**Kick-off: palm-sized toy quadcopter**

We will supply a small radio-controlled toy quadcopter, for indoor play, to a toy importer who sells it under its own label. The importer reopens our price every year and sells spares itself. The aim is US$6.50 ex works, without handset and charging lead, at 200,000 a year.

What it has to do:

- Lie ready to fly in the importer's tray, 170 × 170 mm and 40 mm deep.
- Weigh no more than 55 g in flight.
- Lift at least 1.5 times its own weight at full throttle.
- Meet the ratings already agreed for the carton: 3.7 V, 7 W in hover, 0.11 hours (about six and a half minutes) on a charge.
- Work with the existing 2.4 GHz handset and the existing USB lead. The lead charges one lithium-polymer cell, outside the craft, through a keyed two-pin BT2.0 plug of 2.0 mm pitch.
- Let a child of eight change the battery without tools.
- Take a level bump into a wall at 1 m/s with all rotors still turning. A jammed rotor must not burn anything out.
- Stand on a table while a child leans a hand on its middle with 20 N.
- Show the pilot which way it faces, in a dim room too.
- Let a child put a spare propeller in the right place without the leaflet.
- Pass EN 71-1 for ages eight and up. A finger that touches a turning rotor must not be cut.

We are moulders of small plastic toys with a hand assembly line. Our toolroom builds tools with at most three slides. The final line has electric screwdrivers but no soldering, and we have no paint shop.

Please come back with a layout, a mass estimate and a list of the targets that you expect to miss.

**Design reasoning**

**Lift from a 170 mm square**

I start from weight, because everything else follows it. My first goal was 41 g, and that figure still stands in the specification, where it must be corrected. The pieces now add up to about 47 g: motors and propellers 14.4, cell 6.5, shells and door 16.2, guards and legs 5.3, board 2.3, the rest 2. The wires aren't in that sum yet. I size the lift on 47 g.

In hover each rotor carries 0.047 × 9.81 / 4 = 0.115 N. A 55 mm propeller sweeps 23.8 cm², so the ideal power is about 0.52 W. Blades this small waste nearly half, so I allow 0.97 W at the shaft, which is 0.6 mN·m at 15,400 rpm. With a motor efficiency of 55 percent, four of them draw 7 W.

The tray would take propellers of about 80 mm. They need a third less power, but for the same lift they turn at 15,400 × (55/80)² = 7,300 rpm and ask nearly 0.9 mN·m. A small brushed motor is rated at 0.6, so each rotor would need gears, a second shaft and bearings. At US$6.50 that loses. I press a 55 mm propeller straight on the 1 mm shaft of a bought 7 × 20 mm coreless motor, whose own bushes are the only bearings. At 20,000 rpm lift grows with the square of speed to 0.19 N a rotor, and torque to 1.0 mN·m against a peak of 1.2.

The motors stand on a rectangle of 91 × 89 mm. The blade circles then cover the outer part of the arms but stay clear of the body. The motor's length sets the height: 3 mm of air under its cup, 1 of sole, 2.5 for the wires, 20 of motor and 8.6 up to the top of the hub make 35.1 mm.

Hover for 0.11 h at 7 W takes 0.77 Wh. A 250 mAh cell holds 0.93 Wh; one of 200 mAh holds 0.74 and falls short. At 25C the cell gives 6.25 A, and four motors at full throttle take 5.6 A.

**What carries the motors**

A circuit board cut as a cross could be the whole frame. It would need a panel of about 103 × 101 mm, nearly nine times the area of the 29.4 × 40.8 mm board that the electronics need, and it would leave the motors bare. I choose two ABS shells, parted level at the seam. The lower one carries everything, with a 0.9 mm belly. The upper one is a 0.95 mm lid.

Each motor is pushed into a cup in the lower shell. The cup's bore is 7.2 mm, free of the 7.0 mm can, and three small ribs at 6.95 do the gripping. A tight bore all round would put every moulding error into the wall as hoop stress. The upper shell's turret grips the can's top and traps it. Vents in the arms and windows in the turrets let the wash through.

The lower shell is the hardest tool. Its hinge lugs and latch window take all three slides that we are allowed. The windows in the battery bay's side walls therefore open upward, with edges leaning 3 degrees, so that the mould's halves shut on each other there.

**Blades near walls and fingers**

The propellers are PP, which bends before it breaks, with a round nose and a trailing edge 0.3 mm thick. There are two hands. Red ones go in front and white ones behind, coloured in the plastic since we can't paint. A raised arrowhead on each blade and each arm shows the way of turning, so a child can match them. Blue lamps in front and red behind, above clear polystyrene lenses, show in the dark which way the craft faces, seen from below or from the side.

A closed ring round each rotor would protect it best, but its rail would be over three times as long as an arc of 106 degrees, and hover already takes the motors' full rated torque. The arc still meets any flat wall before the blades do. I make the guards separate from the shell: one small PP tool serves all four corners, and a broken guard is one screw's work. The rail's outer face lies 2.1 mm beyond the blade tips and its top just over 3 mm below the blades. A bump pushes the rail inward and tips it up, so the struts are deepest near the root, 6 mm, and thin to 2.4.

If a rotor jams, its current rises about 1 A above what the throttle asks. The controller reads this across a shunt and stops all four motors within 0.2 s. The slide switch works a main transistor that takes the cell from everything.

**Standing and changing the cell**

The motor cups could serve as feet, but then every landing would go through the motor seats. Four PA6 legs under the arms take it instead. If only two feet share the 20 N, each carries 10 N at 12.9 mm from its root. On a 3.8 mm round that is 129 / 5.4 = 24 MPa, against roughly 40 at which moist nylon yields.

The cell lies under the board, in a bay closed by a hinged ABS door. A screwed lid would be cheaper but needs a tool. A spring arm moulded into the door holds it shut, behind a skid that keeps landings off the latch. A foam pad presses the cell up against ribs. The BT2.0 socket hangs on 27 mm of free wire, so the child lifts it 13 mm clear of the bay and parts the plug in the open.

**A line without soldering**

Motor and lamp leads come ready-made, four wires to a 1.2 mm pitch plug rated at 2 A a contact; a motor takes 1.4 A at full throttle. All four plugs have one pin-out, so a swapped one does no electrical harm. Notches in the arm ribs pinch the wires below the seam while the lid goes on.

The order is: lenses, lamps and motors into the lower shell; board, four screws and plugs; upper shell and four screws from below. The guards slide up over the cups, and their four longer screws also close the shells. Then come cell, plug, door and hinge pin, then the legs with four screws. The propellers go on last, while a pin through each cup's sole backs the motor. Propellers pull off by hand; a guard or a leg is one screw.

**Where it stands**

- Tray: met. 150.4 × 148.5 mm over the guards, 35.1 mm high, against 170 × 170 and 40.
- Mass: met at about 47 g against 55, which leaves 8 g for the wires, though 6 g over my own goal.
- Lift: 1.65 times the weight by estimate, falling to the required 1.5 at about 52 g, so the wires must be weighed in; to be tested on a thrust stand.
- 3.7 V, 7 W, 0.11 h: to be tested; on paper it uses 83 percent of the cell.
- Handset and lead: the plug matches; pairing to be tested.
- Battery by hand: no tool needed; latch force to be tested.
- Bump at 1 m/s: to be tested. With the rail only 2 mm below the blades, I estimate that a hit square on a strut would close the gap at about 0.8 m/s. Deeper struts would cost mass, so the rail sits 3 mm below, which lifts the limit to about 0.8 × 3/2 = 1.2 m/s. Before release the guard must take the bump at 1 m/s with all rotors turning. The price of the low rail is that a steeply tilted craft brings its blades to a wall sooner.
- Jammed rotor: to be tested.
- 20 N on the middle: the legs' shins hold by calculation; their screws and the shells are to be tested.
- Facing: met in daylight by the colours. In a dim room the lamps show it from below and from the side; from above, to be tested.
- Spare propellers: to be tested with children, as the arrowheads are only about 2 mm long and 0.2 mm proud.
- EN 71-1 and finger contact: to be tested.
- Price: not costed; parts, moulding and assembly must still be priced against US$6.50. Direct drive, the small board, one tool each for guards, legs and lenses, and colour in the plastic all serve it.

Three weak spots remain open. Hover already uses the motor's full rated torque, so the winding's heat over a whole charge must be worked out with the motor's maker; if it is too much, we need a stronger motor. The cups clear the floor by only 3 mm, so deep carpet will touch them; the tray has 4.9 mm of height left for longer legs. And a chair leg can still reach the blades between two guards. We must ask the importer whether carpet, chair legs and tilted hits count; if so, the legs and rails must grow.

design.py (build123d, millimetres) builds the pieces and their assembly, and ends with product, the parts list, where each made piece names the folder of its shop programs. Its other words: bodies: what moves as one, the first standing still; joins: how the copies of a body hold; joints: a tree, each at 0 in the pose drawn; after: joints that move first; holds_by: the pair that keeps a setting, or hand, or load; lifted: off the floor for this move; stops: copies that meet at the end of a range; cables: drawn only; order: each copy with the way it comes from, and how far; show: about six seconds of the product at work; limbs: a latch, tab or flap that bends as part of its piece; yearly: how many are made in a year; spec: the ratings, loads, sizes and flows of such a product; turn: leaves its place by turning; drives: what moves each axis; balances: it walks, flies, swims or balances. Part 1 of 2:

FILE: design.py
"""Palm-sized toy quadcopter: two moulded shells, four direct-drive coreless motors, one lithium-polymer cell."""

import functools
import math

from build123d import *


# ---- Layout: x right, y forward. Shells and what they carry have z = 0 at the seam.
SEAM = 21  # above the floor
MOTOR_X, MOTOR_Y = 45.5, 44.5
REACH = math.hypot(MOTOR_X, MOTOR_Y)
ARM_ANGLE = math.degrees(math.atan2(MOTOR_Y, MOTOR_X))
ARM = Plane.XY.rotated((0, 0, ARM_ANGLE))  # x along the front right arm
CORNERS = {"front right": (1, 1), "front left": (-1, 1), "rear left": (-1, -1), "rear right": (1, -1)}
BLADE_ANGLES = {"front right": 48, "front left": 127, "rear left": 41, "rear right": 109}
WALL, BELLY_WALL, DRAFT, LEAD_IN = 0.95, 0.9, 0.7, 0.3
ROOT_R, SHUT_OFF = BELLY_WALL / 2, 3  # the round where a rib or wall stands on the skin, and the lean of faces where the mould's halves shut on each other
TIGHT, PLUG_TIGHT, PLAY = 0.09, 0.02, 0.2  # press fits, the plugs' friction locks and slip fits, on the diameter

# ---- Skin
WAIST_X, WAIST_Y, POD_R = 20.7, 24.1, 6.2
# along the arm, half width toward the side, half width toward the nose or tail
RIM_ROWS = [(25, 7.8, 11.1), (30, 6.3, 8.7), (35, 5.4, 7), (40, 5, 5.9), (45, 4.9, 5.4), (50, 4.9, 5.2), (55, 5.1, 5.2), (59.5, 5.8, 5.8), (REACH, POD_R, POD_R)]
# at even steps from the middle to a motor: height, run of the side flank, run of the end flank, crispness of the shoulder crease
DOME_ROWS = ((11, 10.5, 10, 14), (10.6, 10, 10, 14), (9.5, 7.2, 9, 14), (7.6, 4.6, 7, 12), (5.7, 4.1, 5, 8), (4.4, 4, 4, 3), (4, 4, 4, 3))
BELLY_ROWS = ((10, 8, 8, 3), (9.8, 7.5, 8, 3), (8.8, 6, 7, 3), (6.8, 4.5, 5.5, 3), (5.1, 3.8, 4, 3), (4.3, 3.6, 3.6, 3), (4, 3.6, 3.6, 3))
ROUND_SHOULDER = 3
RIB_T, RIB_TOP, RIB_SPAN, ROOT_RIB_FROM, BELLY_DEPTH = 0.9, -0.3, 18, 2, 10  # the cross ribs in the arms
LIP_STEP, LIP_PLAY, LIP_W, LIP_H = 0.45, 0.15, 0.5, 0.5  # stepped seam
PORT_D, PORT_Y = 6.2, -21.8  # finger notch in the tail, at the switch
# along the arm, width, inner end toward the side, inner end toward the nose or tail
VENTS = [(35, 1.4, 2.7, 4.1), (37.6, 1.3, 2.8, 3.7), (40.2, 1.2, 2.9, 3.5), (42.8, 1, 3, 3.5)]
VENT_SILL = 1.9
ARROW_R, ARROW_H, ARM_ARROW, BLADE_ARROW = 1.3, 0.2, 54.5, 8.5

# ---- Motor: 0720 coreless, and its seat
CAN_D, CAN_L, CAN_TOP, SHAFT_D, SHAFT_OUT = 7, 20, 5.5, 1, 5
CAN_FOOT, TURRET_ROOF = CAN_TOP - CAN_L, CAN_TOP + PLAY
TURRET_R, TURRET_TOP_R, TURRET_RING_R, TURRET_RING_H, TURRET_HOLE_R = 5.6, 5.15, 3.3, 0.5, 2.4
WINDOW_W, WINDOW_R, WINDOW_SILL = 2.4, 3.8, 4.3
CUP_SHOULDER, CUP_R, WIRE_WELL, CUP_SOLE, CUP_HOLE_D = -4.7, 4.7, 2.5, 1, 2.4
CUP_PLAY, CRUSH, CRUSH_RIB_D = 0.2, 0.05, 0.8  # the cup's bore is free of the can, and three round ribs are crushed by it; on the diameter
COLLAR_H, TONGUE_W, TONGUE_T = 4.4, 4, 1.5  # the guard's collar, and its tongue under the arm
SEAT_TAPER = COLLAR_H * math.tan(math.radians(DRAFT))
CHANNEL_W, CHANNEL_OUT = 1.7, 4.7  # the leads' way up beside the can
CUP_FLOOR = CAN_FOOT - WIRE_WELL

# ---- Propeller, z = 0 in the blades' plane
PROP_Z, PROP_R, PROP_PITCH, STEEPEST, CAMBER_R = 10.6, 27.5, 28, 28, 22
HUB_R, HUB_TOP, HUB_BAND, NECK_R, HUB_FOOT, HUB_EYE = 2.6, 3.5, 1.6, 1.6, -4.2, 1.1
# radius, half chord, thickness
BLADE_ROWS = [(1.5, 1.6, 1.3), (3, 2, 1.2), (5.5, 2.85, 1.1), (8.5, 3.75, 1), (12, 4.5, 0.9), (15.5, 4.85, 0.85), (19, 4.65, 0.85), (22, 4.05, 0.85),
              (24.3, 3.25, 0.85), (25.9, 2.4, 0.8), (26.9, 1.5, 0.8), (27.35, 0.8, 0.75), (PROP_R, 0.3, 0.7)]
# part of the chord behind the nose, and part of the thickness there: full as far as a short tail, so that it fills in the mould
AEROFOIL, TRAILING_EDGE = [(0.03, 0.6), (0.12, 0.9), (0.3, 1), (0.55, 0.99), (0.75, 0.94), (0.9, 0.78)], 0.3

# ---- Guard, x outward from the motor
RAIL_R, RAIL_W, RAIL_TOP, RAIL_Z, RAIL_SPAN = 28.7, 1.8, 6.9, 5.8, 53
RAIL_ROWS = [(0, 1.8), (15, 1.9), (32, 3.2), (43, 2.6), (RAIL_SPAN, 1.8)]  # angle, and depth: deepest where a strut meets it
BALL_D, BALL_R = 3.2, 28.4
STRUT_BLEND, WEB_OUT = 1.7, 11.2
STRUT_OUTER, STRUT_INNER = ((3, 4.2), 24.8), ((WEB_OUT, 2.9), 32.5)  # a point of each edge, and its angle
STRUT_SLOT = ((8.4, 4.3), 2.3, (17.9, 9.3), 1.1)  # centre and width of each end
EJECTOR_MARKS, EJECTOR_D = [(19.6, 10.4), (6.6, 3.2)], 2
# radius, middle height and depth: deepest at the root, so that a bump doesn't lift the rail into the blades
STRUT_ROWS = [(6, CUP_SHOULDER - COLLAR_H / 2, COLLAR_H), (9, -3.5, 6), (19, 3.4, 4.6), (26, RAIL_TOP - 1.3, 2.4)]
STRUT_BEND = 2
WEB_POCKET_X, WEB_POCKET_L, WEB_POCKET_W = 8.2, 3.6, 4  # cores the web out from below

# ---- Screws: 1.4 self-tapping
SCREW_D, SCREW_L, GUARD_SCREW_L, HEAD_D, PILOT_D, CLEAR_D, BOSS_D, WELL_D = 1.4, 5, 8, 2.7, 1.1, 1.7, 3, 3.2
ROOT_SCREW, ROOT_FACE, ROOT_PILOT = 23.5, -0.8, 7.2  # along the arm, where the bosses meet, top of the pilot hole
GUARD_SCREW, GUARD_FACE, GUARD_PILOT = 53, -1.8, 3

# ---- Legs
LEG_AT, LEG_ROOT, LEG_RUN, LEG_SWING = 27.5, -8, 16.7, 16
LEG_D, ANKLE_D, FOOT_D, FOOT_L = 3.8, 2.8, 4, 3.4
PEG_X, PEG_D, PEG_L, TAB_W, TAB_T, LEG_BOSS_D, LEG_PILOT = 3.8, 3, 2.8, 4.2, 1.6, 3.4, 4.1
GATE_ROOM = 0.7  # over the peg's end, for a gate's vestige of up to 0.5

# ---- Lamps and lenses
LAMP_AT, LAMP_D, LAMP_FLANGE, LAMP_LEADS = 35.1, 3, 1, 4
LENS_AT, LENS_L, LENS_W, LENS_SEAT, LENS_DEPTH, LENS_BRIM = 43.2, 10, 3.4, -2.6, 2.8, 0.5

# ---- Cell, bay and door
CELL_W, CELL_L, CELL_T, CELL_Y = 20, 31, 7, 2.3  # 702030 pouch with its protection circuit; the bay takes it swollen to 8
CELL_TAIL, CELL_NOSE = CELL_Y - CELL_L / 2, CELL_Y + CELL_L / 2
CELL_STOP, STOP_W = CELL_TAIL - 0.7, 12  # the wall between the cell and its plug
BAY_W, BAY_FRONT, BAY_REAR, BAY_ROOF, BAY_RIM, BAY_CORNER = 21.2, 21.3, -20.5, -2.9, -12.3, 1.2
BAY_WALL, ROOF_T, BAY_RIBS, BAY_RIB_W = 1.1, WALL, (-4, 6), 2.2
BAY_WINDOWS, BAY_SILL = [(-7.5, 4.6), (1, 7.6), (8.5, 2.6)], -7  # middle and length at the top; they lighten the side walls inside the belly, and air the cell
BRIDGE_Y, BRIDGE_W, BRIDGE_TOP = 13.8, 3, -11.1  # the cell's nose slides in over it, with room to swell
HINGE_Y, HINGE_Z, KNUCKLE_R, PIN_D, PIN_L = -21.4, BAY_RIM - 0.6, 1.55, 1, 18
KNURL_D, KNURL_L, KNURL_TEETH = 1.1, 1.5, 10
LUG_X, LUG_T, LUG_R, HINGE_PLAY, STRAP_END = 8.2, 2.2, 1.45, 0.2, -14
STOP_BACK, STOP_RISE, SWING_ROOM = 3, 6, 4.2  # from the hinge
KNUCKLE_W = 2 * (LUG_X - HINGE_PLAY) - LUG_T
DOOR_T, DOOR_RIB_W, DOOR_RIB_H = 1.1, 1.3, 0.9
LATCH_ROOT, LATCH_TIP, LATCH_T, LATCH_H, LATCH_GAP, LATCH_SWING = -8.3, 8, 2.2, 4.8, 1.1, 3.6
LATCH_BAR_W, LATCH_BAR_H = 1.7, 1.2  # across the door behind the arm; it carries the arm's root
BARB_X, BARB_W, BARB_BITE, BARB_Z, BARB_H, BARB_PLAY = 6.5, 3, 0.6, BAY_RIM + 1.2, 1.6, 0.1
LATCH_FACE, LATCH_FOOT = BAY_FRONT - PLAY, BAY_RIM - DOOR_T - DOOR_RIB_H
NUB_X, NUB_W, NUB_L = 2, 4, 1
SKID_FOOT, SKID_NOTCH = LATCH_FOOT - 0.3, 8  # the bay's front wall runs down past the latch, with a notch for the fingertip
PAD_W, PAD_L, PAD_T, PAD_CORNER, PAD_SEAT = 8, 12, 3, 1.5, 0.2  # soft foam, squeezed 0.8: about 1 N on the cell
# The door folds right back, until its face lies on the two stops under the tail.
DOOR_OPEN = round(270 - math.degrees(math.atan2(STOP_BACK, STOP_RISE) + math.asin((HINGE_Z - BAY_RIM + DOOR_T + 0.02) / math.hypot(STOP_BACK, STOP_RISE))), 1)

# ---- Control board
BOARD_W, BOARD_L, BOARD_T, BOARD_CORNER = 29.4, 28, 0.8, 1
NOSE_W, NOSE_Y, TAIL_W, TAIL_Y = 17, 18, 25, -22.8
POST_X, POST_Y, POST_HOLE, BOARD_HOLE_D = 12.4, 11.5, 5, 1.6
ARM_SOCKET_X, ARM_SOCKET_Y = 14.4, 4.4
ARM_SOCKET_W, ARM_SOCKET_L, ARM_SOCKET_H, ARM_PITCH, ARM_MATED, ARM_WIRE_Z = 6.6, 4.5, 1.4, 1.2, 1.55, 1  # Molex Pico-EZmate 78171-0004
SWITCH_Y, SWITCH_W, SWITCH_L, SWITCH_H, SWITCH_TRAVEL, KNOB_W, KNOB_OUT = TAIL_Y + 0.8, 6.7, 2.6, 1.4, 1.5, 1.3, 2.5  # MSK-12C02

# ---- Wiring
THIN_WIRE, CELL_WIRE, WIRE_BEND = 0.7, 1.4, 3  # AWG 28 in thin wall, AWG 24 in silicone; radius of bends, in diameters
CELL_SOCKET_W, CELL_SOCKET_L, CELL_SOCKET_H, CELL_PITCH, CELL_MATED = 5.9, 3.4, 6, 2, 9  # BT2.0
CELL_SOCKET_AT = (5, -16.85, BAY_RIM + 0.1 + CELL_SOCKET_L / 2)  # its back: it lies across the bay behind the cell, just inside the door
PIGTAIL_AT, CLAMP_X, CLAMP_GAP = (-11.15, -17.85), -7.8, 1.25  # the pigtail's holes in the board, and the rib that clamps it under the board
# A notch in each cross rib pinches the motor's two leads, below the seam: along the arm, across it, and its slant
MOTOR_NOTCHES = [(ROOT_SCREW, -6.2, 25), (LAMP_AT - 0.15 - WALL / 2, -3.2, 0), (LAMP_AT + LAMP_FLANGE + 0.15 + WALL / 2, -3.1, 0), (49.7, -2.7, 0), (56.3, -1.4, 22)]
LAMP_NOTCH, NOTCH_W, NOTCH_FLOOR = (ROOT_SCREW, -3.8, 25), 1.3, -1.3
LEAD_ARCH = (18, 7, 2.5)  # where a lamp's leads pass over a motor's


# ---------------------------------------------------------------- The skin of both shells

def on_arm(along, across=0, z=0):
    return ARM.from_local_coords((along, across, z))


def quartered(shapes):
    """Shapes of the front right quarter, with their mirror images in the other three."""
    shapes = [*shapes, *(s.mirror(Plane.YZ) for s in shapes)]
    return [*shapes, *(s.mirror(Plane.XZ) for s in shapes)]


def on_all_arms(part):
    """A feature that is drawn along x, on each of the four arms."""
    return quartered([s.moved(ARM.location) for s in part.solids()])


@functools.cache
def rims():
    """The seam from the waist to the pod: along the side, and along the nose."""
    side = [Vector(WAIST_X, 0), *(on_arm(s, -w) for s, w, _ in RIM_ROWS)]
    end = [Vector(0, WAIST_Y), *(on_arm(s, w) for s, _, w in RIM_ROWS)]
    return Edge.make_spline(side, [(0, 1), ARM.x_dir]), Edge.make_spline(end, [(1, 0), ARM.x_dir])


def rim_spot(flank, t):
    """A point of rim 0 or 1, and the way inward from it."""
    rim = rims()[flank]
    return rim @ t, (rim % t).cross(Vector(0, 0, 2 * flank - 1))


@functools.cache
def rim_points(flank):
    return [complex(p.X, p.Y) for p in rims()[flank].positions([k / 300 for k in range(301)])]


def from_rim(flank, p):
    points = rim_points(flank)
    k = min(range(len(points) - 1), key=lambda k: abs(points[k] + points[k + 1] - 2 * p))
    way = points[k + 1] - points[k]
    return abs(p - points[k] - way * min(max(((p - points[k]) / way).real, 0), 1))


def row_at(rows, part):
    """The rows, blended at that part of the way from the middle to a motor."""
    place = min(part, 1) * (len(rows) - 1)
    weights = [sum(math.exp(-1.3 * (place - at) ** 2) for at in {k, -k, 2 * len(rows) - 2 - k}) for k in range(len(rows))]
    return [sum(w * v for w, v in zip(weights, column)) / sum(weights) for column in zip(*rows)]


def arch(t, shoulder=ROUND_SHOULDER):
    """A flank: it leaves the seam upright and turns into the top at t = 1."""
    return math.sqrt(t / (1 + t**shoulder) ** (1 / shoulder))


def crown(rows, x, y, creased=False):
    """The skin's height over a point of the plan. creased: the shoulder is a sharp line, which fades toward the pod."""
    p = complex(abs(x), abs(y))
    if (p / complex(MOTOR_X, MOTOR_Y)).real > 0.998:  # the pod is round
        high, _, run, _ = row_at(rows, 1)
        off = abs(p - complex(MOTOR_X, MOTOR_Y))
        return high * arch((POD_R - off) / run) * arch((POD_R + off) / run)
    high, side_run, end_run, crease = row_at(rows, abs(p) / REACH)
    crease *= crease / ROUND_SHOULDER if creased else 1
    return high * arch(from_rim(0, p) / side_run, crease) * arch(from_rim(1, p) / end_run) * arch(from_rim(1, p.conjugate()) / end_run)


def half_section(rows, flank, t, wall, steps=14):
    """The curve from a rim up to the arm's spine, wall under the skin."""
    (rim, inward), spine = rim_spot(flank, t), on_arm(t * REACH)

    def spot(part):
        p = rim + (spine - rim) * part
        fall = [(crown(rows, p.X - dx, p.Y - dy) - crown(rows, p.X + dx, p.Y + dy)) / 0.02 for dx, dy in ((0.01, 0), (0, 0.01))]
        return Vector(p.X, p.Y, crown(rows, p.X, p.Y)) - Vector(*fall, 1).normalized() * wall

    step = math.pi / 2 / steps
    points = [rim + (inward - Vector(0, 0, 0.2)) * wall, *(spot(1 - math.cos(k * step)) for k in range(1, steps + 1))]
    ways = [(inward * 0.02 + Vector(0, 0, 1)) * (points[1].Z - points[0].Z), (points[-1] - spot(0.99)) * 100 * step]
    return Edge.make_spline(points, ways, parameters=list(range(steps + 1)), scale=False)


def creased_section(rows, flank, t, steps=10):
    """Two curves from a rim up to the arm's spine, which meet on the shoulder."""
    (rim, inward), side, spine = rim_spot(flank, t), rim_spot(0, t)[0], on_arm(t * REACH)
    knee = 0.5
    for k in range(2, 16):
        p = side + (spine - side) * knee
        knee += math.copysign(0.5**k, row_at(rows, p.length / REACH)[1] - from_rim(0, complex(p.X, p.Y)))

    def spot(part):
        p = rim + (spine - rim) * part
        return Vector(p.X, p.Y, crown(rows, p.X, p.Y, creased=True))

    slope = [rim, *(spot(knee * (k / steps) ** 2) for k in range(1, steps + 1))]
    top = [spot(knee + (1 - knee) * k / 4) for k in range(5)]
    if flank == 0 and t < 1:
        below, above = (top[0] - spot(0.96 * knee)) / (0.04 * knee), (top[1] - top[0]) * 4 / (1 - knee)
    else:  # toward the nose, the tail and the pod the shoulder is smooth
        below = above = (spot(knee + 0.01) - spot(knee - 0.01)) * 50
    return [Edge.make_spline(slope, [(inward * 0.02 + Vector(0, 0, 1)) * slope[1].Z, below * 2 * knee / steps], parameters=list(range(steps + 1)), scale=False),
            Edge.make_spline(top, [way * (1 - knee) / 4 for way in (above, (top[-1] - spot(0.99)) * 100)], parameters=list(range(5)), scale=False)]


@functools.cache
def skin(rows, wall=0.0, creased=False, stations=18):
    """One arm lofted through its sections and closed by the round pod, mirrored into an X. With wall: the room inside, which runs past the seam."""
    places = [k / stations - math.sin(2 * math.pi * k / stations) / 12 for k in range(stations + 1)]
    sections = [[creased_section(rows, flank, t) if creased else [half_section(rows, flank, t, wall)] for flank in (0, 1)] for t in places]
    pod = [Face.revolve(curve, 180, Axis((MOTOR_X, MOTOR_Y, 0), (0, 0, 1))) for curve in sections[-1][0]]
    top = Shell(quartered([*Shell.make_loft([Wire([*side, *end]) for side, end in sections]).faces(), *pod]))
    brim = [e for e in top.edges() if abs((e @ 0.5).Z + 0.2 * wall) < 1e-4]
    return Solid(Shell([*top.faces(), Face(Wire(brim))]))


@functools.cache
def seam_outline(inset):
    """The plan of the seam, drawn in by inset."""
    edges = []
    for flank in (0, 1):
        spots = [rim_spot(flank, k / 24) for k in range(25)]
        edges.append(Edge.make_spline([p + inward * inset for p, inward in spots], [rims()[flank] % 0, ARM.x_dir]))
    edges.append(Edge.make_three_point_arc(edges[0] @ 1, on_arm(REACH + POD_R - inset), edges[1] @ 1))
    return Face(Wire(quartered(edges)))


def seam_prism(inset, low, high):
    return Solid.extrude(seam_outline(inset).moved(Pos(Z=low)), (0, 0, high - low))


def post(x, y, d, start, end, draft=DRAFT):
    """An upright round of diameter d at z = start, which widens by its draft on the way to z = end."""
    way = math.copysign(1, end - start)
    return Solid.make_cone(d / 2, d / 2 + abs(end - start) * math.tan(math.radians(draft)), abs(end - start), Plane((x, y, start), z_dir=(0, 0, way)))


def turned(profile, x=0):
    """A solid of revolution about the upright through x; the profile's points are (radius, z)."""
    return Solid.revolve(Face(Wire.make_polygon([(x + r, 0, z) for r, z in profile])), 360, Axis((x, 0, 0), (0, 0, 1)))


def tail_port():
    return Solid.make_cylinder(PORT_D / 2, 5, Plane((0, PORT_Y, 0), x_dir=(1, 0, 0), z_dir=(0, -1, 0)))


def pilot_hole(x, y, mouth, floor):
    """A cored hole for a self-tapping screw, with its lead-in."""
    way, r = math.copysign(1, floor - mouth), PILOT_D / 2
    taper = abs(floor - mouth) * math.tan(math.radians(DRAFT))
    return turned([(0, mouth), (r + 0.2, mouth), (r + 0.03, mouth + way * LEAD_IN), (r + 0.03 - taper, floor), (0, floor)]).moved(Pos(x, y))


# ---------------------------------------------------------------- Upper shell

@functools.cache
def upper_outside():
    top = TURRET_ROOF + WALL
    with BuildPart() as turret:
        with BuildSketch(Plane.XZ) as section:
            Polygon((0, 0.5), (TURRET_R, 0.5), (TURRET_TOP_R, top), (TURRET_RING_R, top), (TURRET_RING_R - 0.05, top + TURRET_RING_H), (0, top + TURRET_RING_H), align=None)
            fillet(section.vertices().filter_by(lambda v: v.X == TURRET_TOP_R), 0.5)
            fillet(section.vertices().group_by(Axis.Y)[-1].sort_by(Axis.X)[-1], 0.25)
        revolve(axis=Axis.Z)
    with BuildPart() as openings:
        add(post(REACH, 0, 2 * TURRET_HOLE_R, CAN_TOP - 0.2, top + 1))
        with BuildSketch(Plane.XY.offset(WINDOW_SILL)):
            with Locations((REACH, 0)), PolarLocations(WINDOW_R + 1.2, 4):
                RectangleRounded(2.4, WINDOW_W, 0.3)
        extrude(amount=3, taper=-2)
        with BuildSketch(Plane.XY.offset(VENT_SILL)):
            for along, width, side, end in VENTS:
                with Locations((along, -side - 2), (along, end + 2)):
                    SlotOverall(4, width, rotation=90)
        extrude(amount=6, taper=-1)
    with BuildPart() as arrow:
        spot = on_arm(ARM_ARROW)
        with BuildSketch(Plane.XY.offset(crown(DOME_ROWS, spot.X, spot.Y) + ARROW_H)):
            with Locations((ARM_ARROW, 0)):
                RegularPolygon(ARROW_R, 3, rotation=-90)
        extrude(amount=-WALL, taper=-5)
    with BuildPart() as outside:
        add(skin(DOME_ROWS, creased=True))
        add([*on_all_arms(turret.part.moved(Pos(REACH))), *on_all_arms(arrow.part)])
        add(on_all_arms(openings.part), mode=Mode.SUBTRACT)
    return outside.part


@functools.cache
def upper_bosses():
    """What reaches down into the lower shell in one arm: two screw bosses, and a finger that keeps the lens in"""
    with BuildPart() as bosses:
        for along, face, floor in ((ROOT_SCREW, ROOT_FACE, ROOT_PILOT), (GUARD_SCREW, GUARD_FACE, GUARD_PILOT)):
            add(post(along, 0, BOSS_D, face, 9, draft=1))
            add(pilot_hole(along, 0, face, floor), mode=Mode.SUBTRACT)
        with BuildSketch(Plane.XY.offset(LENS_SEAT + WALL + PLAY / 2)):
            with Locations((LENS_AT + LENS_L / 2, 0)):
                Rectangle(1.1, 2.4)
        extrude(amount=7, taper=-DRAFT)
    return bosses.part


@functools.cache
def upper_room():
    bore = turned([(0, -0.1), (TURRET_R - WALL + 0.05, -0.1), (TURRET_TOP_R - WALL + 0.05, TURRET_ROOF), (0, TURRET_ROOF)], REACH)
    with BuildPart() as ribs:
        # four ribs grip the top of the can
        with BuildSketch(Plane.XY.offset(CAN_TOP - 2.6)):
            with Locations((REACH, 0)), PolarLocations((CAN_D - TIGHT + 1.5) / 2 + 0.03, 4, start_angle=45):
                Rectangle(1.5, WALL)
        extrude(amount=3, taper=-DRAFT)
        chamfer(ribs.edges().group_by(Axis.Z)[0].sort_by_distance((REACH, 0, 0))[:4], LEAD_IN)
        # a finger keeps the lamp in its cradle
        with BuildSketch(Plane.XY.offset((LAMP_D + PLAY) / 2)):
            with Locations((LAMP_AT + LAMP_FLANGE + 0.15 + WALL / 2, 0)):
                Rectangle(WALL, 2.4)
        extrude(amount=5, taper=-DRAFT)
    with BuildPart() as room:
        add(skin(DOME_ROWS, WALL))
        add(on_all_arms(bore))
        add(seam_prism(LIP_STEP, -0.5, LIP_H + 0.1))
        add(tail_port())
        add([*on_all_arms(ribs.part), *on_all_arms(upper_bosses())], mode=Mode.SUBTRACT)
    return room.part


@functools.cache
def upper_spigots():
    """What stands beyond the seam."""
    with BuildPart() as spigots:
        add(upper_bosses())
        split(bisect_by=Plane.XY, keep=Keep.BOTTOM)
    return on_all_arms(spigots.part)


def make_upper_shell():
    spigots = upper_spigots()
    with BuildPart() as shell:
        add(upper_outside())
        add(upper_room(), mode=Mode.SUBTRACT)
        add(spigots)
    return shell.part


# ---------------------------------------------------------------- Lower shell

def bay_outline(grow):
    with BuildSketch() as outline:
        with Locations((0, (BAY_FRONT + BAY_REAR) / 2)):
            RectangleRounded(BAY_W + 2 * grow, BAY_FRONT - BAY_REAR + 2 * grow, BAY_CORNER + grow)
    return outline.sketch


def channel_outline(grow):
    """The wire channel beside a motor, about the motor's axis."""
    with BuildSketch() as outline:
        with Locations((-(CHANNEL_OUT + 1.5) / 2, 0)):
            RectangleRounded(CHANNEL_OUT - 1.5 + 2 * grow, CHANNEL_W + 2 * grow, 0.4 + grow)
    return outline.sketch


def peg_post(d, start, end):
    """A round at a leg's peg."""
    return post(*ray((LEG_AT, 0), -LEG_SWING, PEG_X), d, start, end)


def pin_hole(d):
    return Solid.make_cylinder(d / 2, 2 * PIN_L, Plane((-PIN_L, HINGE_Y, HINGE_Z), z_dir=(1, 0, 0)))


def latch_window(length=2):
    return Solid.make_box(BARB_W + 1, length, BARB_H + BARB_PLAY + PLAY, Plane((BARB_X - BARB_W / 2 - 0.5, BAY_FRONT - 0.5, BARB_Z - BARB_PLAY)))


def bay_windows():
    """Through both side walls of the bay, and open at the top."""
    with BuildPart() as windows:
        with BuildSketch(Plane.YZ):
            for y, length in BAY_WINDOWS:
                with Locations((y, BAY_SILL)):
                    Trapezoid(length, BAY_ROOF + 2 * ROOF_T - BAY_SILL, 90 + SHUT_OFF, align=(Align.CENTER, Align.MIN))
        extrude(amount=BAY_W / 2 + 1.5 * BAY_WALL, both=True)
    return windows.part


@functools.cache
def lower_outside():
    foot = CUP_FLOOR - CUP_SOLE
    with BuildPart() as cup:
        add(turned([(0, -0.5), (TURRET_R, -0.5), (TURRET_R - 0.2, CUP_SHOULDER), (CUP_R + SEAT_TAPER, CUP_SHOULDER), (CUP_R, CUP_SHOULDER - COLLAR_H),
                    ((CAN_D + CUP_PLAY) / 2 + WALL, CAN_FOOT - 0.6), (CAN_D / 2, foot), (0, foot)]))
        extrude(channel_outline(WALL).moved(Pos(Z=foot)), amount=-2.5 - foot, taper=-DRAFT)
    with BuildPart() as lug:
        with BuildSketch(Plane.XY.offset(HINGE_Z)):
            with Locations((LUG_X, HINGE_Y)):
                Rectangle(LUG_T, 2 * LUG_R)
        extrude(amount=BAY_ROOF + 0.5 - HINGE_Z, taper=-DRAFT)
        with Locations((LUG_X, HINGE_Y, HINGE_Z)):
            Cylinder(LUG_R, LUG_T, rotation=(0, 90, 0))
        with BuildSketch(Plane.XY.offset(HINGE_Z + STOP_RISE)):  # the open door's stop
            with Locations((LUG_X, HINGE_Y)):
                Rectangle(BAY_WALL, STOP_BACK, align=(Align.CENTER, Align.MAX))
        extrude(amount=-1.5 - HINGE_Z - STOP_RISE, taper=-DRAFT)
    with BuildPart() as pads:  # seats of the leg and of the guard's tongue
        add([peg_post(PEG_D + PLAY + 2 * WALL, LEG_ROOT, -4), post(LEG_AT, 0, TAB_W, LEG_ROOT, -4)])
        add(post(GUARD_SCREW, 0, CLEAR_D + 2 * WALL + PLAY, CUP_SHOULDER, -2))
    with BuildPart() as recesses:
        add([post(ROOT_SCREW, 0, WELL_D, ROOT_FACE - WALL, -10), post(ROOT_SCREW, 0, CLEAR_D, ROOT_FACE + 0.2, -2), post(GUARD_SCREW, 0, CLEAR_D, GUARD_FACE + 0.2, -6)])
        add([peg_post(PEG_D + PLAY / 2, LEG_ROOT + PEG_L + GATE_ROOM, LEG_ROOT), pilot_hole(LEG_AT, 0, LEG_ROOT, LEG_ROOT + LEG_PILOT)])
    with BuildPart() as pocket:
        extrude(bay_outline(0).moved(Pos(Z=BAY_RIM)), amount=BAY_ROOF - BAY_RIM, taper=DRAFT)
        # stops at both ends of the cell
        with BuildSketch(Plane.XY.offset(BAY_ROOF - CELL_T / 2)):
            with Locations(*((way * BAY_W / 4, CELL_NOSE + 0.3) for way in (-1, 1))):
                Rectangle(WALL, 4, align=(Align.CENTER, Align.MIN))
            with Locations((0, CELL_STOP - BAY_WALL / 2)):
                Rectangle(STOP_W, BAY_WALL - 0.1)
        extrude(amount=CELL_T, taper=-DRAFT, mode=Mode.SUBTRACT)
        # The door keeps the mated plug and socket against two ribs, which are slit for the pigtail to lift out.
        with BuildSketch(Plane.XY.offset(CELL_SOCKET_AT[2] + CELL_SOCKET_L / 2)):
            with Locations((CELL_SOCKET_AT[0] - CELL_MATED / 2, CELL_STOP - 0.3)), GridLocations(CELL_MATED - 1, 1, 2, 1):
                Rectangle(WALL, CELL_STOP - BAY_REAR, align=(Align.CENTER, Align.MAX))
            with Locations((0, CELL_SOCKET_AT[1] - 0.3)):
                Rectangle(BAY_W, CELL_PITCH + CELL_WIRE, mode=Mode.SUBTRACT)
        extrude(amount=CELL_T, taper=-DRAFT, mode=Mode.SUBTRACT)
        with BuildSketch(Plane.XY.offset(BRIDGE_TOP - BAY_WALL)):  # the bridge; the room above it is cored through the roof
            with Locations((0, BRIDGE_Y)):
                Rectangle(2 * BAY_W, BRIDGE_W)
        extrude(amount=-BAY_RIM, taper=-SHUT_OFF, mode=Mode.SUBTRACT)
    with BuildPart() as outside:
        add(skin(BELLY_ROWS).mirror(Plane.XY))
        extrude(bay_outline(BAY_WALL).moved(Pos(Z=BAY_RIM)), amount=-BAY_RIM - 2, taper=-DRAFT)
        fillet(outside.edges(Select.NEW), ROOT_R)
        add([*on_all_arms(cup.part.moved(Pos(REACH))), *on_all_arms(pads.part)])
        add([pocket.part, *on_all_arms(recesses.part)], mode=Mode.SUBTRACT)
        with BuildSketch(Plane.XY.offset(BAY_RIM)):  # the skid that shields the latch
            with Locations((0, BAY_FRONT)):
                Rectangle(BAY_W - 2 * BAY_CORNER, BAY_WALL, align=(Align.CENTER, Align.MIN))
            with Locations((NUB_X, BAY_FRONT)):
                Rectangle(SKID_NOTCH, 4, mode=Mode.SUBTRACT)
        extrude(amount=SKID_FOOT - BAY_RIM, taper=DRAFT)
        with Locations((0, HINGE_Y, HINGE_Z)):  # notch for the door's knuckle, which also vents the bay
            Box(2 * LUG_X, 2 * KNUCKLE_R, 2 * SWING_ROOM, mode=Mode.SUBTRACT)
        add([lug.part, lug.part.mirror(Plane.YZ)])
    return outside.part


@functools.cache
def lower_room():
    seat = (CAN_D + CUP_PLAY) / 2
    with BuildPart() as bores:
        add(turned([(0, 0.1), (TURRET_R - WALL, 0.1), (TURRET_R - WALL - 0.2, CUP_SHOULDER + WALL + 0.2), (CUP_R - WALL, CUP_SHOULDER + 0.4),
                    (seat, CAN_FOOT), (seat - 0.8, CAN_FOOT), (seat - 0.9, CUP_FLOOR),
                    (CUP_HOLE_D / 2, CUP_FLOOR), (CUP_HOLE_D / 2 - 0.05, CUP_FLOOR - 2), (0, CUP_FLOOR - 2)], REACH))
        with BuildSketch(Plane.XY.offset(CAN_FOOT)):  # crush ribs; their draft is the can's lead-in
            with Locations((REACH, 0)), PolarLocations((CAN_D - CRUSH + CRUSH_RIB_D) / 2, 3):
                Circle(CRUSH_RIB_D / 2)
        extrude(amount=CUP_SHOULDER - CAN_FOOT, taper=0.55, mode=Mode.SUBTRACT)
        extrude(channel_outline(0).moved(Pos(REACH, 0, CUP_FLOOR)), amount=-CUP_FLOOR - 0.5, taper=-DRAFT)
    _, _, cradle, comb, _ = (along for along, _, _ in MOTOR_NOTCHES)
    with BuildPart() as ribs:
        # cross ribs: one ties the root boss to the side wall, two hold the lamp's flange between them, two lead the wires past the outer boss
        with BuildSketch(Plane.XY.offset(LIP_H)):
            for along, _, _ in MOTOR_NOTCHES:
                with Locations((along, -ROOT_RIB_FROM if along == ROOT_SCREW else RIB_SPAN / 2)):
                    Rectangle(RIB_T, RIB_SPAN, align=(Align.CENTER, Align.MAX))
        extrude(amount=-BELLY_DEPTH, taper=-DRAFT)
        add([post(ROOT_SCREW, 0, WELL_D + 2 * WALL, ROOT_FACE, -BELLY_DEPTH), post(GUARD_SCREW, 0, CLEAR_D + 2 * WALL, GUARD_FACE, -BELLY_DEPTH)])
    with BuildPart() as notches:
        with BuildSketch(Plane.XY.offset(NOTCH_FLOOR)):
            for along, across, slant in (*MOTOR_NOTCHES, LAMP_NOTCH):
                with Locations((along, across)):
                    Rectangle(2 * WALL, NOTCH_W, rotation=slant)
        extrude(amount=-NOTCH_FLOOR, taper=-2)
        with Locations((cradle, 0, 0)):
            Cylinder((LAMP_D + PLAY) / 2, WALL + 0.2, rotation=(0, 90, 0))
    with BuildPart() as seats:  # of the leg's peg and screw, and the lens's flat one
        add([peg_post(PEG_D + 2 * WALL + 0.05, LEG_ROOT + PEG_L + GATE_ROOM + WALL, -9), post(LEG_AT, 0, LEG_BOSS_D, LEG_ROOT + LEG_PILOT + WALL, -9)])
        with Locations((cradle, 0, LENS_SEAT)):
            Box(comb - cradle, 12, 4, align=(Align.MIN, Align.CENTER, Align.MAX))
    top = BAY_ROOF + ROOF_T
    with BuildPart() as bay:
        extrude(bay_outline(BAY_WALL - 0.1).moved(Pos(Z=top)), amount=BAY_RIM - top, taper=-DRAFT)
    with BuildPart() as roof_openings:  # between its cross ribs
        with BuildSketch(Plane.XY.offset(top + 0.1)):
            add(bay_outline(-0.6))
            with Locations(*((0, y) for y in BAY_RIBS)):
                Rectangle(BAY_W, BAY_RIB_W, mode=Mode.SUBTRACT)
            with Locations((0, CELL_NOSE)):
                Rectangle(BAY_W, 4, align=(Align.CENTER, Align.MIN), mode=Mode.SUBTRACT)
            with Locations((0, CELL_STOP - BAY_RIB_W + 0.25)):
                Rectangle(BAY_W, BAY_RIB_W + 1, align=(Align.CENTER, Align.MIN), mode=Mode.SUBTRACT)
        extrude(amount=-ROOF_T - 0.3)
    with BuildPart() as posts:
        add(quartered([post(POST_X, POST_Y, BOSS_D, 0, -10)]))
        with BuildSketch(Plane.XY.offset(-CLAMP_GAP)):  # the pigtail's clamp
            with Locations((CLAMP_X, BAY_REAR - 0.5)):
                Rectangle(BAY_WALL, CELL_STOP - BAY_REAR, align=(Align.CENTER, Align.MIN))
        extrude(amount=BAY_ROOF - 0.2 + CLAMP_GAP, taper=-DRAFT)
    with BuildPart() as lens_window:
        with BuildSketch(Plane.XY.offset(LENS_SEAT + 0.5)):
            with Locations((LENS_AT, 0)):
                SlotOverall(LENS_L + PLAY, LENS_W + PLAY)
        extrude(amount=-4)
    with BuildPart() as room:
        add(skin(BELLY_ROWS, BELLY_WALL).mirror(Plane.XY))
        add([*on_all_arms(ribs.part), bay.part], mode=Mode.SUBTRACT)
        fillet(room.edges(Select.NEW).filter_by(lambda e: (e @ 0.5).Z < 0), ROOT_R)
        with Locations((0, 0, RIB_TOP)):  # the ribs end under the seam
            Box(2 * REACH, 2 * REACH, LIP_H - RIB_TOP, align=(Align.CENTER, Align.CENTER, Align.MIN))
        add(seam_prism(LIP_STEP + LIP_PLAY + LIP_W, -12, 1), mode=Mode.INTERSECT)
        add([*on_all_arms(bores.part), *on_all_arms(notches.part), tail_port(), roof_openings.part, bay_windows()])
        add([*on_all_arms(seats.part), posts.part], mode=Mode.SUBTRACT)
        add([*on_all_arms(lens_window.part), *quartered([pilot_hole(POST_X, POST_Y, 0, -POST_HOLE)])])
        with BuildSketch(Plane.XY.offset(BRIDGE_TOP)):  # the room over the bridge
            with Locations((0, BRIDGE_Y)):
                Rectangle(BAY_W - 0.5, BRIDGE_W + 1.2)
        extrude(amount=-0.5 - BRIDGE_TOP, taper=-DRAFT)
    return room.part


@functools.cache
def lower_lip():
    """The tongue that stands in the upper shell's step."""
    with BuildPart() as lip:
        add(seam_prism(LIP_STEP + LIP_PLAY, 0, LIP_H))
        add([seam_prism(LIP_STEP + LIP_PLAY + LIP_W, -1, 1), tail_port()], mode=Mode.SUBTRACT)
    return lip.part


def make_lower_shell():
    with BuildPart() as shell:
        add(lower_outside())
        add(lower_room(), mode=Mode.SUBTRACT)
        add(lower_lip())
        add([pin_hole(PIN_D), latch_window()], mode=Mode.SUBTRACT)
    return shell.part


# ---------------------------------------------------------------- Battery door and pad

def make_battery_door():
    under, arm_top, arm_back = BAY_RIM - DOOR_T, LATCH_FOOT + LATCH_H, LATCH_FACE - LATCH_T
    bar_back = arm_back - LATCH_GAP - LATCH_BAR_W
    with BuildPart() as door:
        extrude(bay_outline(BAY_WALL).moved(Pos(Z=under)), amount=DOOR_T)
        chamfer(door.edges().group_by(Axis.Z)[0], LEAD_IN)
        with Locations((0, HINGE_Y + SWING_ROOM, under)):  # swings clear of the lugs
            Box(2 * BAY_W, 2 * SWING_ROOM, DOOR_T, align=(Align.CENTER, Align.MAX, Align.MIN), mode=Mode.SUBTRACT)
        # knuckle on a tapering strap, and two ribs that stiffen the door under the pad
        with BuildSketch(Plane.YZ):
            Polygon((HINGE_Y, HINGE_Z - KNUCKLE_R), (BAY_REAR + 2, HINGE_Z - KNUCKLE_R), (STRAP_END, under), (STRAP_END, BAY_RIM), (HINGE_Y, BAY_RIM), align=None)
            with Locations((HINGE_Y, HINGE_Z)):
                Circle(KNUCKLE_R)
        extrude(amount=KNUCKLE_W / 2, both=True)
        with BuildSketch(Plane.XY.offset(under)):
            with Locations((0, HINGE_Y)), GridLocations(KNUCKLE_W - DOOR_RIB_W, 1, 2, 1):
                Rectangle(DOOR_RIB_W, bar_back - HINGE_Y, align=(Align.CENTER, Align.MIN))
        extrude(amount=-DOOR_RIB_H)
        add(pin_hole(PIN_D + HINGE_PLAY), mode=Mode.SUBTRACT)
        with BuildSketch(Plane.XY.offset(BAY_RIM)):  # the pad's seat
            with Locations((0, CELL_Y)):
                RectangleRounded(PAD_W + 1, PAD_L + 1, PAD_CORNER + 0.5)
        extrude(amount=PAD_SEAT, taper=20)
        # latch: a thick front edge, slit into a cross bar and a spring arm that share one root
        with BuildSketch(Plane.XY.offset(LATCH_FOOT)):
            add(bay_outline(-PLAY))
            with Locations((0, bar_back)):
                Rectangle(BAY_W, 10, align=(Align.CENTER, Align.MIN), mode=Mode.INTERSECT)
        extrude(amount=BAY_RIM + LATCH_BAR_H - LATCH_FOOT)
        with BuildSketch(Plane.XY.offset(BAY_RIM + LATCH_BAR_H)):
            with Locations((LATCH_ROOT - 1, LATCH_FACE)):
                Rectangle(LATCH_TIP - LATCH_ROOT + 1, LATCH_T, align=(Align.MIN, Align.MAX))
        extrude(amount=arm_top - BAY_RIM - LATCH_BAR_H, taper=DRAFT)
        with BuildSketch(Plane.XY.offset(LATCH_FOOT)):
            with Locations((LATCH_ROOT, arm_back)):
                SlotOverall(LATCH_TIP - LATCH_ROOT + LATCH_GAP, LATCH_GAP, align=(Align.MIN, Align.MAX))
            with Locations((LATCH_TIP, arm_back - LATCH_GAP)):
                Rectangle(LATCH_GAP, 5, align=Align.MIN)
            with Locations((0, LATCH_FACE)):
                Rectangle(2 * BAY_W, 5, align=(Align.CENTER, Align.MIN))
        extrude(amount=LATCH_H, mode=Mode.SUBTRACT)
        with BuildSketch(Plane.YZ.offset(BARB_X)):
            tip = BAY_FRONT + BARB_BITE
            Polygon((LATCH_FACE - 0.1, BARB_Z), (tip, BARB_Z), (tip, BARB_Z + 0.15), (LATCH_FACE - 0.1, BARB_Z + BARB_H), align=None)
        extrude(amount=BARB_W / 2, both=True)
        chamfer(door.edges().filter_by(Axis.X).filter_by(lambda e: math.dist((e.center().Y, e.center().Z), (LATCH_FACE, LATCH_FOOT)) < 0.01), 0.5)
        with Locations((NUB_X, LATCH_FACE, LATCH_FOOT)):  # pressed back with about 4 N, it frees the barb
            Box(NUB_W, 2 * NUB_L, HINGE_Z - LATCH_FOOT, align=(Align.CENTER, Align.CENTER, Align.MIN))
    return door.part


def make_battery_pad():
    with BuildPart() as pad:
        with BuildSketch():
            RectangleRounded(PAD_W, PAD_L, PAD_CORNER)
        extrude(amount=PAD_T)
    return pad.part


# ---------------------------------------------------------------- Propellers

def camber(r, y):
    """Height of the blade's mean surface: a constant pitch, eased off at the root"""
    slope = 1 / math.hypot(2 * math.pi * r / PROP_PITCH, 1 / math.tan(math.radians(STEEPEST)) * math.exp(-r / 12))
    return y * slope - y * y / (2 * CAMBER_R)


def blade_section(r, half, thick):
    """A round nose at y = half, and a tail that tapers to a thin edge."""
    nose, rows = Vector(r, half, camber(r, half)), [*((part, share * thick) for part, share in AEROFOIL), (1, TRAILING_EDGE)]
    sides = [[nose, *(Vector(r, y := half * (1 - 2 * part), camber(r, y) + way * t / 2) for part, t in rows)] for way in (1, -1)]
    steps = [0, *(math.sqrt(part) for part, _ in rows)]
    return Wire([*(Edge.make_spline(side, parameters=steps) for side in sides), Edge.make_line(sides[0][-1], sides[1][-1])])


@functools.cache
def make_propeller_ccw():
    blade = Solid.make_loft([blade_section(*row) for row in BLADE_ROWS])
    with BuildPart() as arrow:
        with BuildSketch():
            with Locations((BLADE_ARROW, 0)):
                RegularPolygon(ARROW_R, 3, rotation=90)
        extrude(amount=3, both=True)
        add(blade.moved(Pos(Z=ARROW_H)), mode=Mode.INTERSECT)
    blade += arrow.part
    bore, stop, shaft_end = (SHAFT_D + TIGHT) / 2, SHAFT_D / 2 - 0.11, CAN_TOP + SHAFT_OUT - PROP_Z
    with BuildPart() as propeller:
        with BuildSketch(Plane.XZ):
            with BuildLine():
                Polyline((0, HUB_TOP), (0, HUB_FOOT), (NECK_R - 0.1, HUB_FOOT), (NECK_R, -HUB_BAND - 1), (HUB_R, -HUB_BAND - 0.3), (HUB_R, HUB_BAND - 0.6))
                Spline((HUB_R, HUB_BAND - 0.6), (HUB_EYE / 2 + 0.1, HUB_TOP), tangents=((0, 1), (-1, 0.15)), tangent_scalars=(1.1, 1.1))
                Line((HUB_EYE / 2 + 0.1, HUB_TOP), (0, HUB_TOP))
            make_face()
        revolve(axis=Axis.Z)
        add([blade, blade.rotate(Axis.Z, 180)])
        # bore for the 1 mm shaft, with a lead-in, a shoulder to stop on and the eye above it
        add(turned([(0, HUB_FOOT), (bore + 0.2, HUB_FOOT), (bore, HUB_FOOT + LEAD_IN), (bore, shaft_end), (stop, shaft_end), (stop, shaft_end + 0.4),
                    (HUB_EYE / 2 - 0.05, shaft_end + 0.7), (HUB_EYE / 2, HUB_TOP), (0, HUB_TOP)]), mode=Mode.SUBTRACT)
        with BuildSketch(Plane.XY.offset(shaft_end)):  # three flats are crushed by the shaft, and grip it
            Circle(bore + 0.2)
            RegularPolygon((SHAFT_D - TIGHT) / 2, 3, major_radius=False, mode=Mode.SUBTRACT)
        extrude(amount=HUB_FOOT + LEAD_IN - shaft_end)
    return propeller.part


def make_propeller_cw():
    with BuildPart() as propeller:
        mirror(make_propeller_ccw(), about=Plane.XZ)
    return propeller.part


# ---------------------------------------------------------------- Guard

def guard_dish(low, high):
    """The struts' sheet, which rises and thins from the collar to the rail; low and high are parts of its depth, from its middle."""
    with BuildPart() as dish:
        with BuildSketch(Plane.XZ) as section:
            line = [(0, *STRUT_ROWS[0][1:]), *STRUT_ROWS, (2 * RAIL_R, *STRUT_ROWS[-1][1:])]
            Polygon(*((r, z + low * depth) for r, z, depth in line), *((r, z + high * depth) for r, z, depth in line[::-1]), align=None)
            fillet(section.vertices().filter_by(lambda v: 1 < v.X < RAIL_R), STRUT_BEND)
        revolve(axis=Axis.Z)
    return dish.part.rotate(Axis.Z, 180)


def guard_pocket():
    with BuildPart() as pocket:
        with BuildSketch():
            with Locations((WEB_POCKET_X, 0)):
                RectangleRounded(WEB_POCKET_L, WEB_POCKET_W, 1)
        extrude(amount=-10, taper=-DRAFT)
        add(guard_dish(-1, 0.28), mode=Mode.INTERSECT)
    return pocket.part


def ray(start, angle, length):
    return start[0] + length * math.cos(math.radians(angle)), start[1] + length * math.sin(math.radians(angle))


def make_guard():
    both = lambda points: [*points, *((x, -y) for x, y in points[::-1])]
    rail_inside, bore = RAIL_R - RAIL_W / 2 + 0.15, CUP_R + PLAY / 4
    with BuildSketch() as plan:
        Polygon(*both([(0, 2), STRUT_OUTER[0], ray(*STRUT_OUTER, 30)])[::-1], align=None)
        with BuildSketch(mode=Mode.SUBTRACT):
            Polygon(*both([STRUT_INNER[0], ray(*STRUT_INNER, 25)])[::-1], align=None)
        with BuildSketch():
            Polygon((0, 0), ray((0, 0), -42, 50), ray((0, 0), 42, 50), align=None)
            Circle(rail_inside, mode=Mode.SUBTRACT)
        Circle(RAIL_R, mode=Mode.INTERSECT)
        fillet(plan.vertices().filter_by(lambda v: 10 < math.hypot(v.X, v.Y) < rail_inside + 0.01 and abs(v.Y) < 16), STRUT_BLEND)
    (wide_at, wide, narrow_at, narrow) = STRUT_SLOT
    slot_angle = math.degrees(math.atan2(narrow_at[1] - wide_at[1], narrow_at[0] - wide_at[0]))
    with BuildSketch() as slot:
        Polygon(*(ray(at, slot_angle + turn, width / 2) for at, width, turn in ((wide_at, wide, -90), (narrow_at, narrow, -90), (narrow_at, narrow, 90), (wide_at, wide, 90))), align=None)
        fillet(slot.vertices(), 0.45)
        mirror(about=Plane.XZ)
    with BuildPart() as marks:
        with Locations(*both(EJECTOR_MARKS)):
            Cylinder(EJECTOR_D / 2, 20)
        add(guard_dish(0.47, 0.7), mode=Mode.INTERSECT)
    with BuildPart() as rail:
        for angle, depth in sorted({(way * angle, depth) for angle, depth in RAIL_ROWS for way in (-1, 1)}):
            with BuildSketch(Plane.XZ.rotated((0, 0, angle))):
                with Locations((RAIL_R, RAIL_TOP)):
                    RectangleRounded(RAIL_W, depth, 0.6, align=(Align.CENTER, Align.MAX))
        loft()
    pocket = guard_pocket()
    with BuildPart() as guard:
        extrude((plan.sketch - slot.sketch).moved(Pos(Z=RAIL_TOP)), amount=RAIL_TOP - CUP_SHOULDER + COLLAR_H + 0.5, dir=(0, 0, -1), taper=-DRAFT)
        add(guard_dish(-0.5, 0.5), mode=Mode.INTERSECT)
        add([marks.part, pocket], mode=Mode.SUBTRACT)
        add(rail.part)
        with Locations(*((*ray((0, 0), way * RAIL_SPAN, BALL_R), RAIL_Z) for way in (-1, 1))):
            Sphere(BALL_D / 2)
        # collar: it slides on the motor cup, keyed by the wire channel, and its tongue lies under the arm's screw
        add(post(0, 0, 2 * (bore + WALL), CUP_SHOULDER, CUP_SHOULDER - COLLAR_H))
        extrude(channel_outline(2 * WALL + 0.2).moved(Pos(Z=CUP_SHOULDER)), amount=-COLLAR_H)
        with BuildSketch(Plane.XY.offset(CUP_SHOULDER)):
            eye = (GUARD_SCREW - REACH, 0)
            SlotCenterPoint((eye[0] / 2, 0), eye, TONGUE_W)
            with Locations(eye):
                Circle(CLEAR_D / 2, mode=Mode.SUBTRACT)
        extrude(amount=-TONGUE_T)
        add(turned([(0, CUP_SHOULDER - COLLAR_H), (bore, CUP_SHOULDER - COLLAR_H), (bore + SEAT_TAPER, CUP_SHOULDER - LEAD_IN), (bore + 0.2, CUP_SHOULDER), (0, CUP_SHOULDER)]), mode=Mode.SUBTRACT)
        extrude(channel_outline(WALL + 0.25), amount=-10, mode=Mode.SUBTRACT)
    return guard.part

# ---------------------------------------------------------------- Leg and lens

def make_leg():
    """The origin is at its screw, on its seat; it leans out along x from under its peg."""
    knee, toe = Vector(PEG_X, 0, -LEG_D / 2 - 0.1), Vector(LEG_RUN, 0, FOOT_D / 2 - SEAM - LEG_ROOT)
    length = (toe - knee).length
    with BuildPart() as shin:
        with BuildSketch(Plane.XZ):
            with BuildLine():
                cuff = length + FOOT_D / 2 - FOOT_L
                heel = CenterArc((0, 0), LEG_D / 2, -90, 90)
                foot = CenterArc((0, length), FOOT_D / 2, 0, 90)
                Polyline(heel @ 1, (ANKLE_D / 2, cuff - 0.5), (FOOT_D / 2 - 0.15, cuff), foot @ 0)
                Line(foot @ 1, heel @ 0)
            make_face()
        revolve(axis=Axis.Z)
    with BuildPart() as leg:
        add(shin.part.moved(Plane(knee, x_dir=(0, 1, 0), z_dir=toe - knee).location))
        with BuildSketch():
            SlotCenterPoint((PEG_X / 2, 0), (PEG_X, 0), TAB_W)
            Circle(CLEAR_D / 2, mode=Mode.SUBTRACT)
        extrude(amount=-TAB_T)
        with Locations((PEG_X, 0)):
            Cylinder(PEG_D / 2, PEG_L, align=(Align.CENTER, Align.CENTER, Align.MIN))
        chamfer(leg.edges().group_by(Axis.Z)[-1], LEAD_IN)
    return leg.part


def lens_hollow():
    with BuildPart() as hollow:
        with BuildSketch(Plane.XY.offset(WALL)):
            SlotOverall(LENS_L - 2 * WALL, LENS_W - 2 * WALL)
        extrude(amount=-LENS_DEPTH, taper=3)
    return hollow.part


def make_lens():
    """z = 0 under its brim"""
    with BuildPart() as lens:
        with BuildSketch():
            SlotOverall(LENS_L, LENS_W)
        extrude(amount=-LENS_DEPTH)
        fillet(lens.edges().group_by(Axis.Z)[0], 1.2)
        with BuildSketch():
            SlotOverall(LENS_L + 2 * LENS_BRIM, LENS_W + 2 * LENS_BRIM)
        extrude(amount=WALL)
        add(lens_hollow(), mode=Mode.SUBTRACT)
    return lens.part


# ---------------------------------------------------------------- Control board

def make_control_board():
    with BuildPart() as board:
        with BuildSketch() as outline:
            Rectangle(BOARD_W, BOARD_L)
            Rectangle(NOSE_W, NOSE_Y, align=(Align.CENTER, Align.MIN))
            Rectangle(TAIL_W, -TAIL_Y, align=(Align.CENTER, Align.MAX))
            fillet(outline.vertices(), BOARD_CORNER)
            with GridLocations(2 * POST_X, 2 * POST_Y, 2, 2):
                Circle(BOARD_HOLE_D / 2, mode=Mode.SUBTRACT)
        extrude(amount=BOARD_T)
    return board.part


# ---------------------------------------------------------------- Bought parts

def make_motor_can():
    """Steel can, sleeve with its tubular magnet, two bronze bushes and the rear cap; z = 0 at the front face."""
    r, bush = CAN_D / 2, SHAFT_D / 2 + 0.02
    with BuildPart() as can:
        add(turned([(0, -CAN_L), (r - 0.2, -CAN_L), (r, 0.2 - CAN_L), (r, -0.2), (r - 0.2, 0), (1.3, 0), (1.3, 0.5), (0, 0.5)]))
        add(turned([(0, 1), (bush, 1), (bush, -1.5), (0.9, -1.5), (0.9, -12.8), (bush, -12.8), (bush, -14.8), (2.4, -14.8), (2.4, -2), (1.3, -2), (1.3, -0.4),
                    (r - 0.35, -0.4), (r - 0.35, 1.5 - CAN_L), (1.2, 1.5 - CAN_L), (1.2, 0.8 - CAN_L), (0, 0.8 - CAN_L)]), mode=Mode.SUBTRACT)
    return can.part


def make_motor_rotor():
    """Shaft, commutator and the hollow winding that turns between magnet and can."""
    r = SHAFT_D / 2
    with BuildPart() as rotor:
        add(turned([(0, SHAFT_OUT), (r - 0.1, SHAFT_OUT), (r, SHAFT_OUT - 0.1), (r, -15), (2.55, -15), (2.55, -2), (3, -2), (3, -16), (0.9, -16), (0.9, -18.3),
                    (r, -18.3), (r, 0.85 - CAN_L), (0, 0.85 - CAN_L)]))
    return rotor.part


def make_lamp():
    with BuildPart() as lamp:
        Cylinder(1.9, LAMP_FLANGE, align=(Align.CENTER, Align.CENTER, Align.MIN))
        Cylinder(LAMP_D / 2, 5.2, align=(Align.CENTER, Align.CENTER, Align.MIN))
        fillet(lamp.edges().sort_by(Axis.Z)[-1], 1.4)
        Box(0.5, LAMP_D, LAMP_LEADS, align=(Align.CENTER, Align.CENTER, Align.MAX))
    return lamp.part


def make_cell():
    with BuildPart() as cell:
        Box(CELL_W, CELL_L, CELL_T, align=(Align.CENTER, Align.CENTER, Align.MAX))
        fillet(cell.edges(), 1)
    return cell.part


def make_arm_socket():
    """A tray on the board, which takes its plug from above; the wires leave at x = 0."""
    with BuildPart() as socket:
        Box(ARM_SOCKET_L, ARM_SOCKET_W, ARM_SOCKET_H, align=(Align.MAX, Align.CENTER, Align.MIN))
        extrude(arm_plug_outline(0), amount=ARM_SOCKET_H, mode=Mode.SUBTRACT)
        with Locations((0, 0, ARM_WIRE_Z - THIN_WIRE / 2)):
            Box(1, 4 * ARM_PITCH - 0.2, ARM_SOCKET_H, align=(Align.MAX, Align.CENTER, Align.MIN), mode=Mode.SUBTRACT)
    return socket.part


def arm_plug_outline(grow):
    with BuildSketch(Plane.XY.offset(0.25)) as outline:
        with Locations((-ARM_SOCKET_L / 2, 0)):
            Rectangle(ARM_SOCKET_L - 0.8 + grow, ARM_SOCKET_W - 1.2 + grow)
        with Locations((-1.2, 0)):  # keys
            Rectangle(0.8 + grow, ARM_SOCKET_W - 0.6 + grow)
    return outline.sketch


def make_arm_plug():
    with BuildPart() as plug:
        extrude(arm_plug_outline(PLUG_TIGHT), amount=ARM_MATED - 0.25)
    return plug.part


def cell_plug_outline(grow):
    with BuildSketch(Plane.XY.offset(-CELL_SOCKET_H)) as outline:
        Rectangle(CELL_SOCKET_W - 1 + grow, CELL_SOCKET_L - 1.4 + grow)
        with Locations((0, -1)):  # key
            Rectangle(1 + grow, 0.7 + grow)
    return outline.sketch


def make_cell_socket():
    """It hangs on the board's pigtail, which enters its back at z = 0."""
    with BuildPart() as socket:
        Box(CELL_SOCKET_W, CELL_SOCKET_L, CELL_SOCKET_H, align=(Align.CENTER, Align.CENTER, Align.MAX))
        extrude(cell_plug_outline(0), amount=4.5, mode=Mode.SUBTRACT)
    return socket.part


def make_cell_plug():
    with BuildPart() as plug:
        extrude(cell_plug_outline(PLUG_TIGHT), amount=4.5)
        with Locations((0, 0, -CELL_MATED)):
            Box(CELL_SOCKET_W, CELL_SOCKET_L - 0.4, CELL_MATED - CELL_SOCKET_H, align=(Align.CENTER, Align.CENTER, Align.MIN))
            Box(CELL_SOCKET_W, CELL_SOCKET_L, 0.8, align=(Align.CENTER, Align.CENTER, Align.MIN))  # grip
    return plug.part


def switch_slider(travel, play):
    """The slider and its knob; with travel and play, the room that it runs in. The switch's face is at y = 0."""
    with BuildPart() as slider:
        with Locations((0, SWITCH_L / 2, SWITCH_H / 2)):
            Box(3 + travel, 1.6 + play, 0.8 + play)
            Box(KNOB_W + travel, SWITCH_L / 2 + KNOB_OUT, 0.8 + play, align=(Align.CENTER, Align.MAX, Align.CENTER))
    return slider.part


def make_switch_case():
    with BuildPart() as case:
        Box(SWITCH_W, SWITCH_L, SWITCH_H, align=(Align.CENTER, Align.MIN, Align.MIN))
        add(switch_slider(SWITCH_TRAVEL, 0.06), mode=Mode.SUBTRACT)
    return case.part


def make_switch_knob():
    return switch_slider(0, 0)


def make_screw(length=SCREW_L):
    with BuildPart() as screw:
        add(turned([(0, -length), (0.15, -length), (SCREW_D / 2, 1.12 - length), (SCREW_D / 2, 0), (HEAD_D / 2, 0), (HEAD_D / 2, 0.67), (0.95, 1.16), (0, 1.16)]))
        with BuildSketch(Plane.XY.offset(1.16)):  # cross recess
            Rectangle(1.5, 0.35)
            Rectangle(0.35, 1.5)
        extrude(amount=-0.7, mode=Mode.SUBTRACT)
    return screw.part


def make_guard_screw():
    return make_screw(GUARD_SCREW_L)


def make_hinge_pin():
    """The knurl at its trailing end bites into the right lug."""
    with BuildPart() as pin:
        Cylinder(PIN_D / 2, PIN_L, align=(Align.CENTER, Align.CENTER, Align.MIN))
        chamfer(pin.edges().filter_by(GeomType.CIRCLE), 0.1)
        with BuildSketch(Plane.XY.offset(PIN_L - 0.2)):
            with PolarLocations(KNURL_D / 2 - 0.1, KNURL_TEETH):
                RegularPolygon(0.1, 4)
        extrude(amount=-KNURL_L)
    return pin.part


# ---------------------------------------------------------------- Places

def arm_place(corner, along, z=0, swing=0):
    """On that arm's axis, x outward; swing turns it toward the side."""
    sx, sy = CORNERS[corner]
    p, heading = on_arm(along), math.radians(ARM_ANGLE - swing)
    return Location((sx * p.X, sy * p.Y, SEAM + z), math.degrees(math.atan2(sy * math.sin(heading), sx * math.cos(heading))))


def rotor_place(corner, z):
    sx, sy = CORNERS[corner]
    return Location((sx * MOTOR_X, sy * MOTOR_Y, SEAM + z), BLADE_ANGLES[corner])


def socket_place(corner):
    sx, sy = CORNERS[corner]
    return Location((sx * ARM_SOCKET_X, sy * ARM_SOCKET_Y, SEAM + BOARD_T), 90 - 90 * sx)
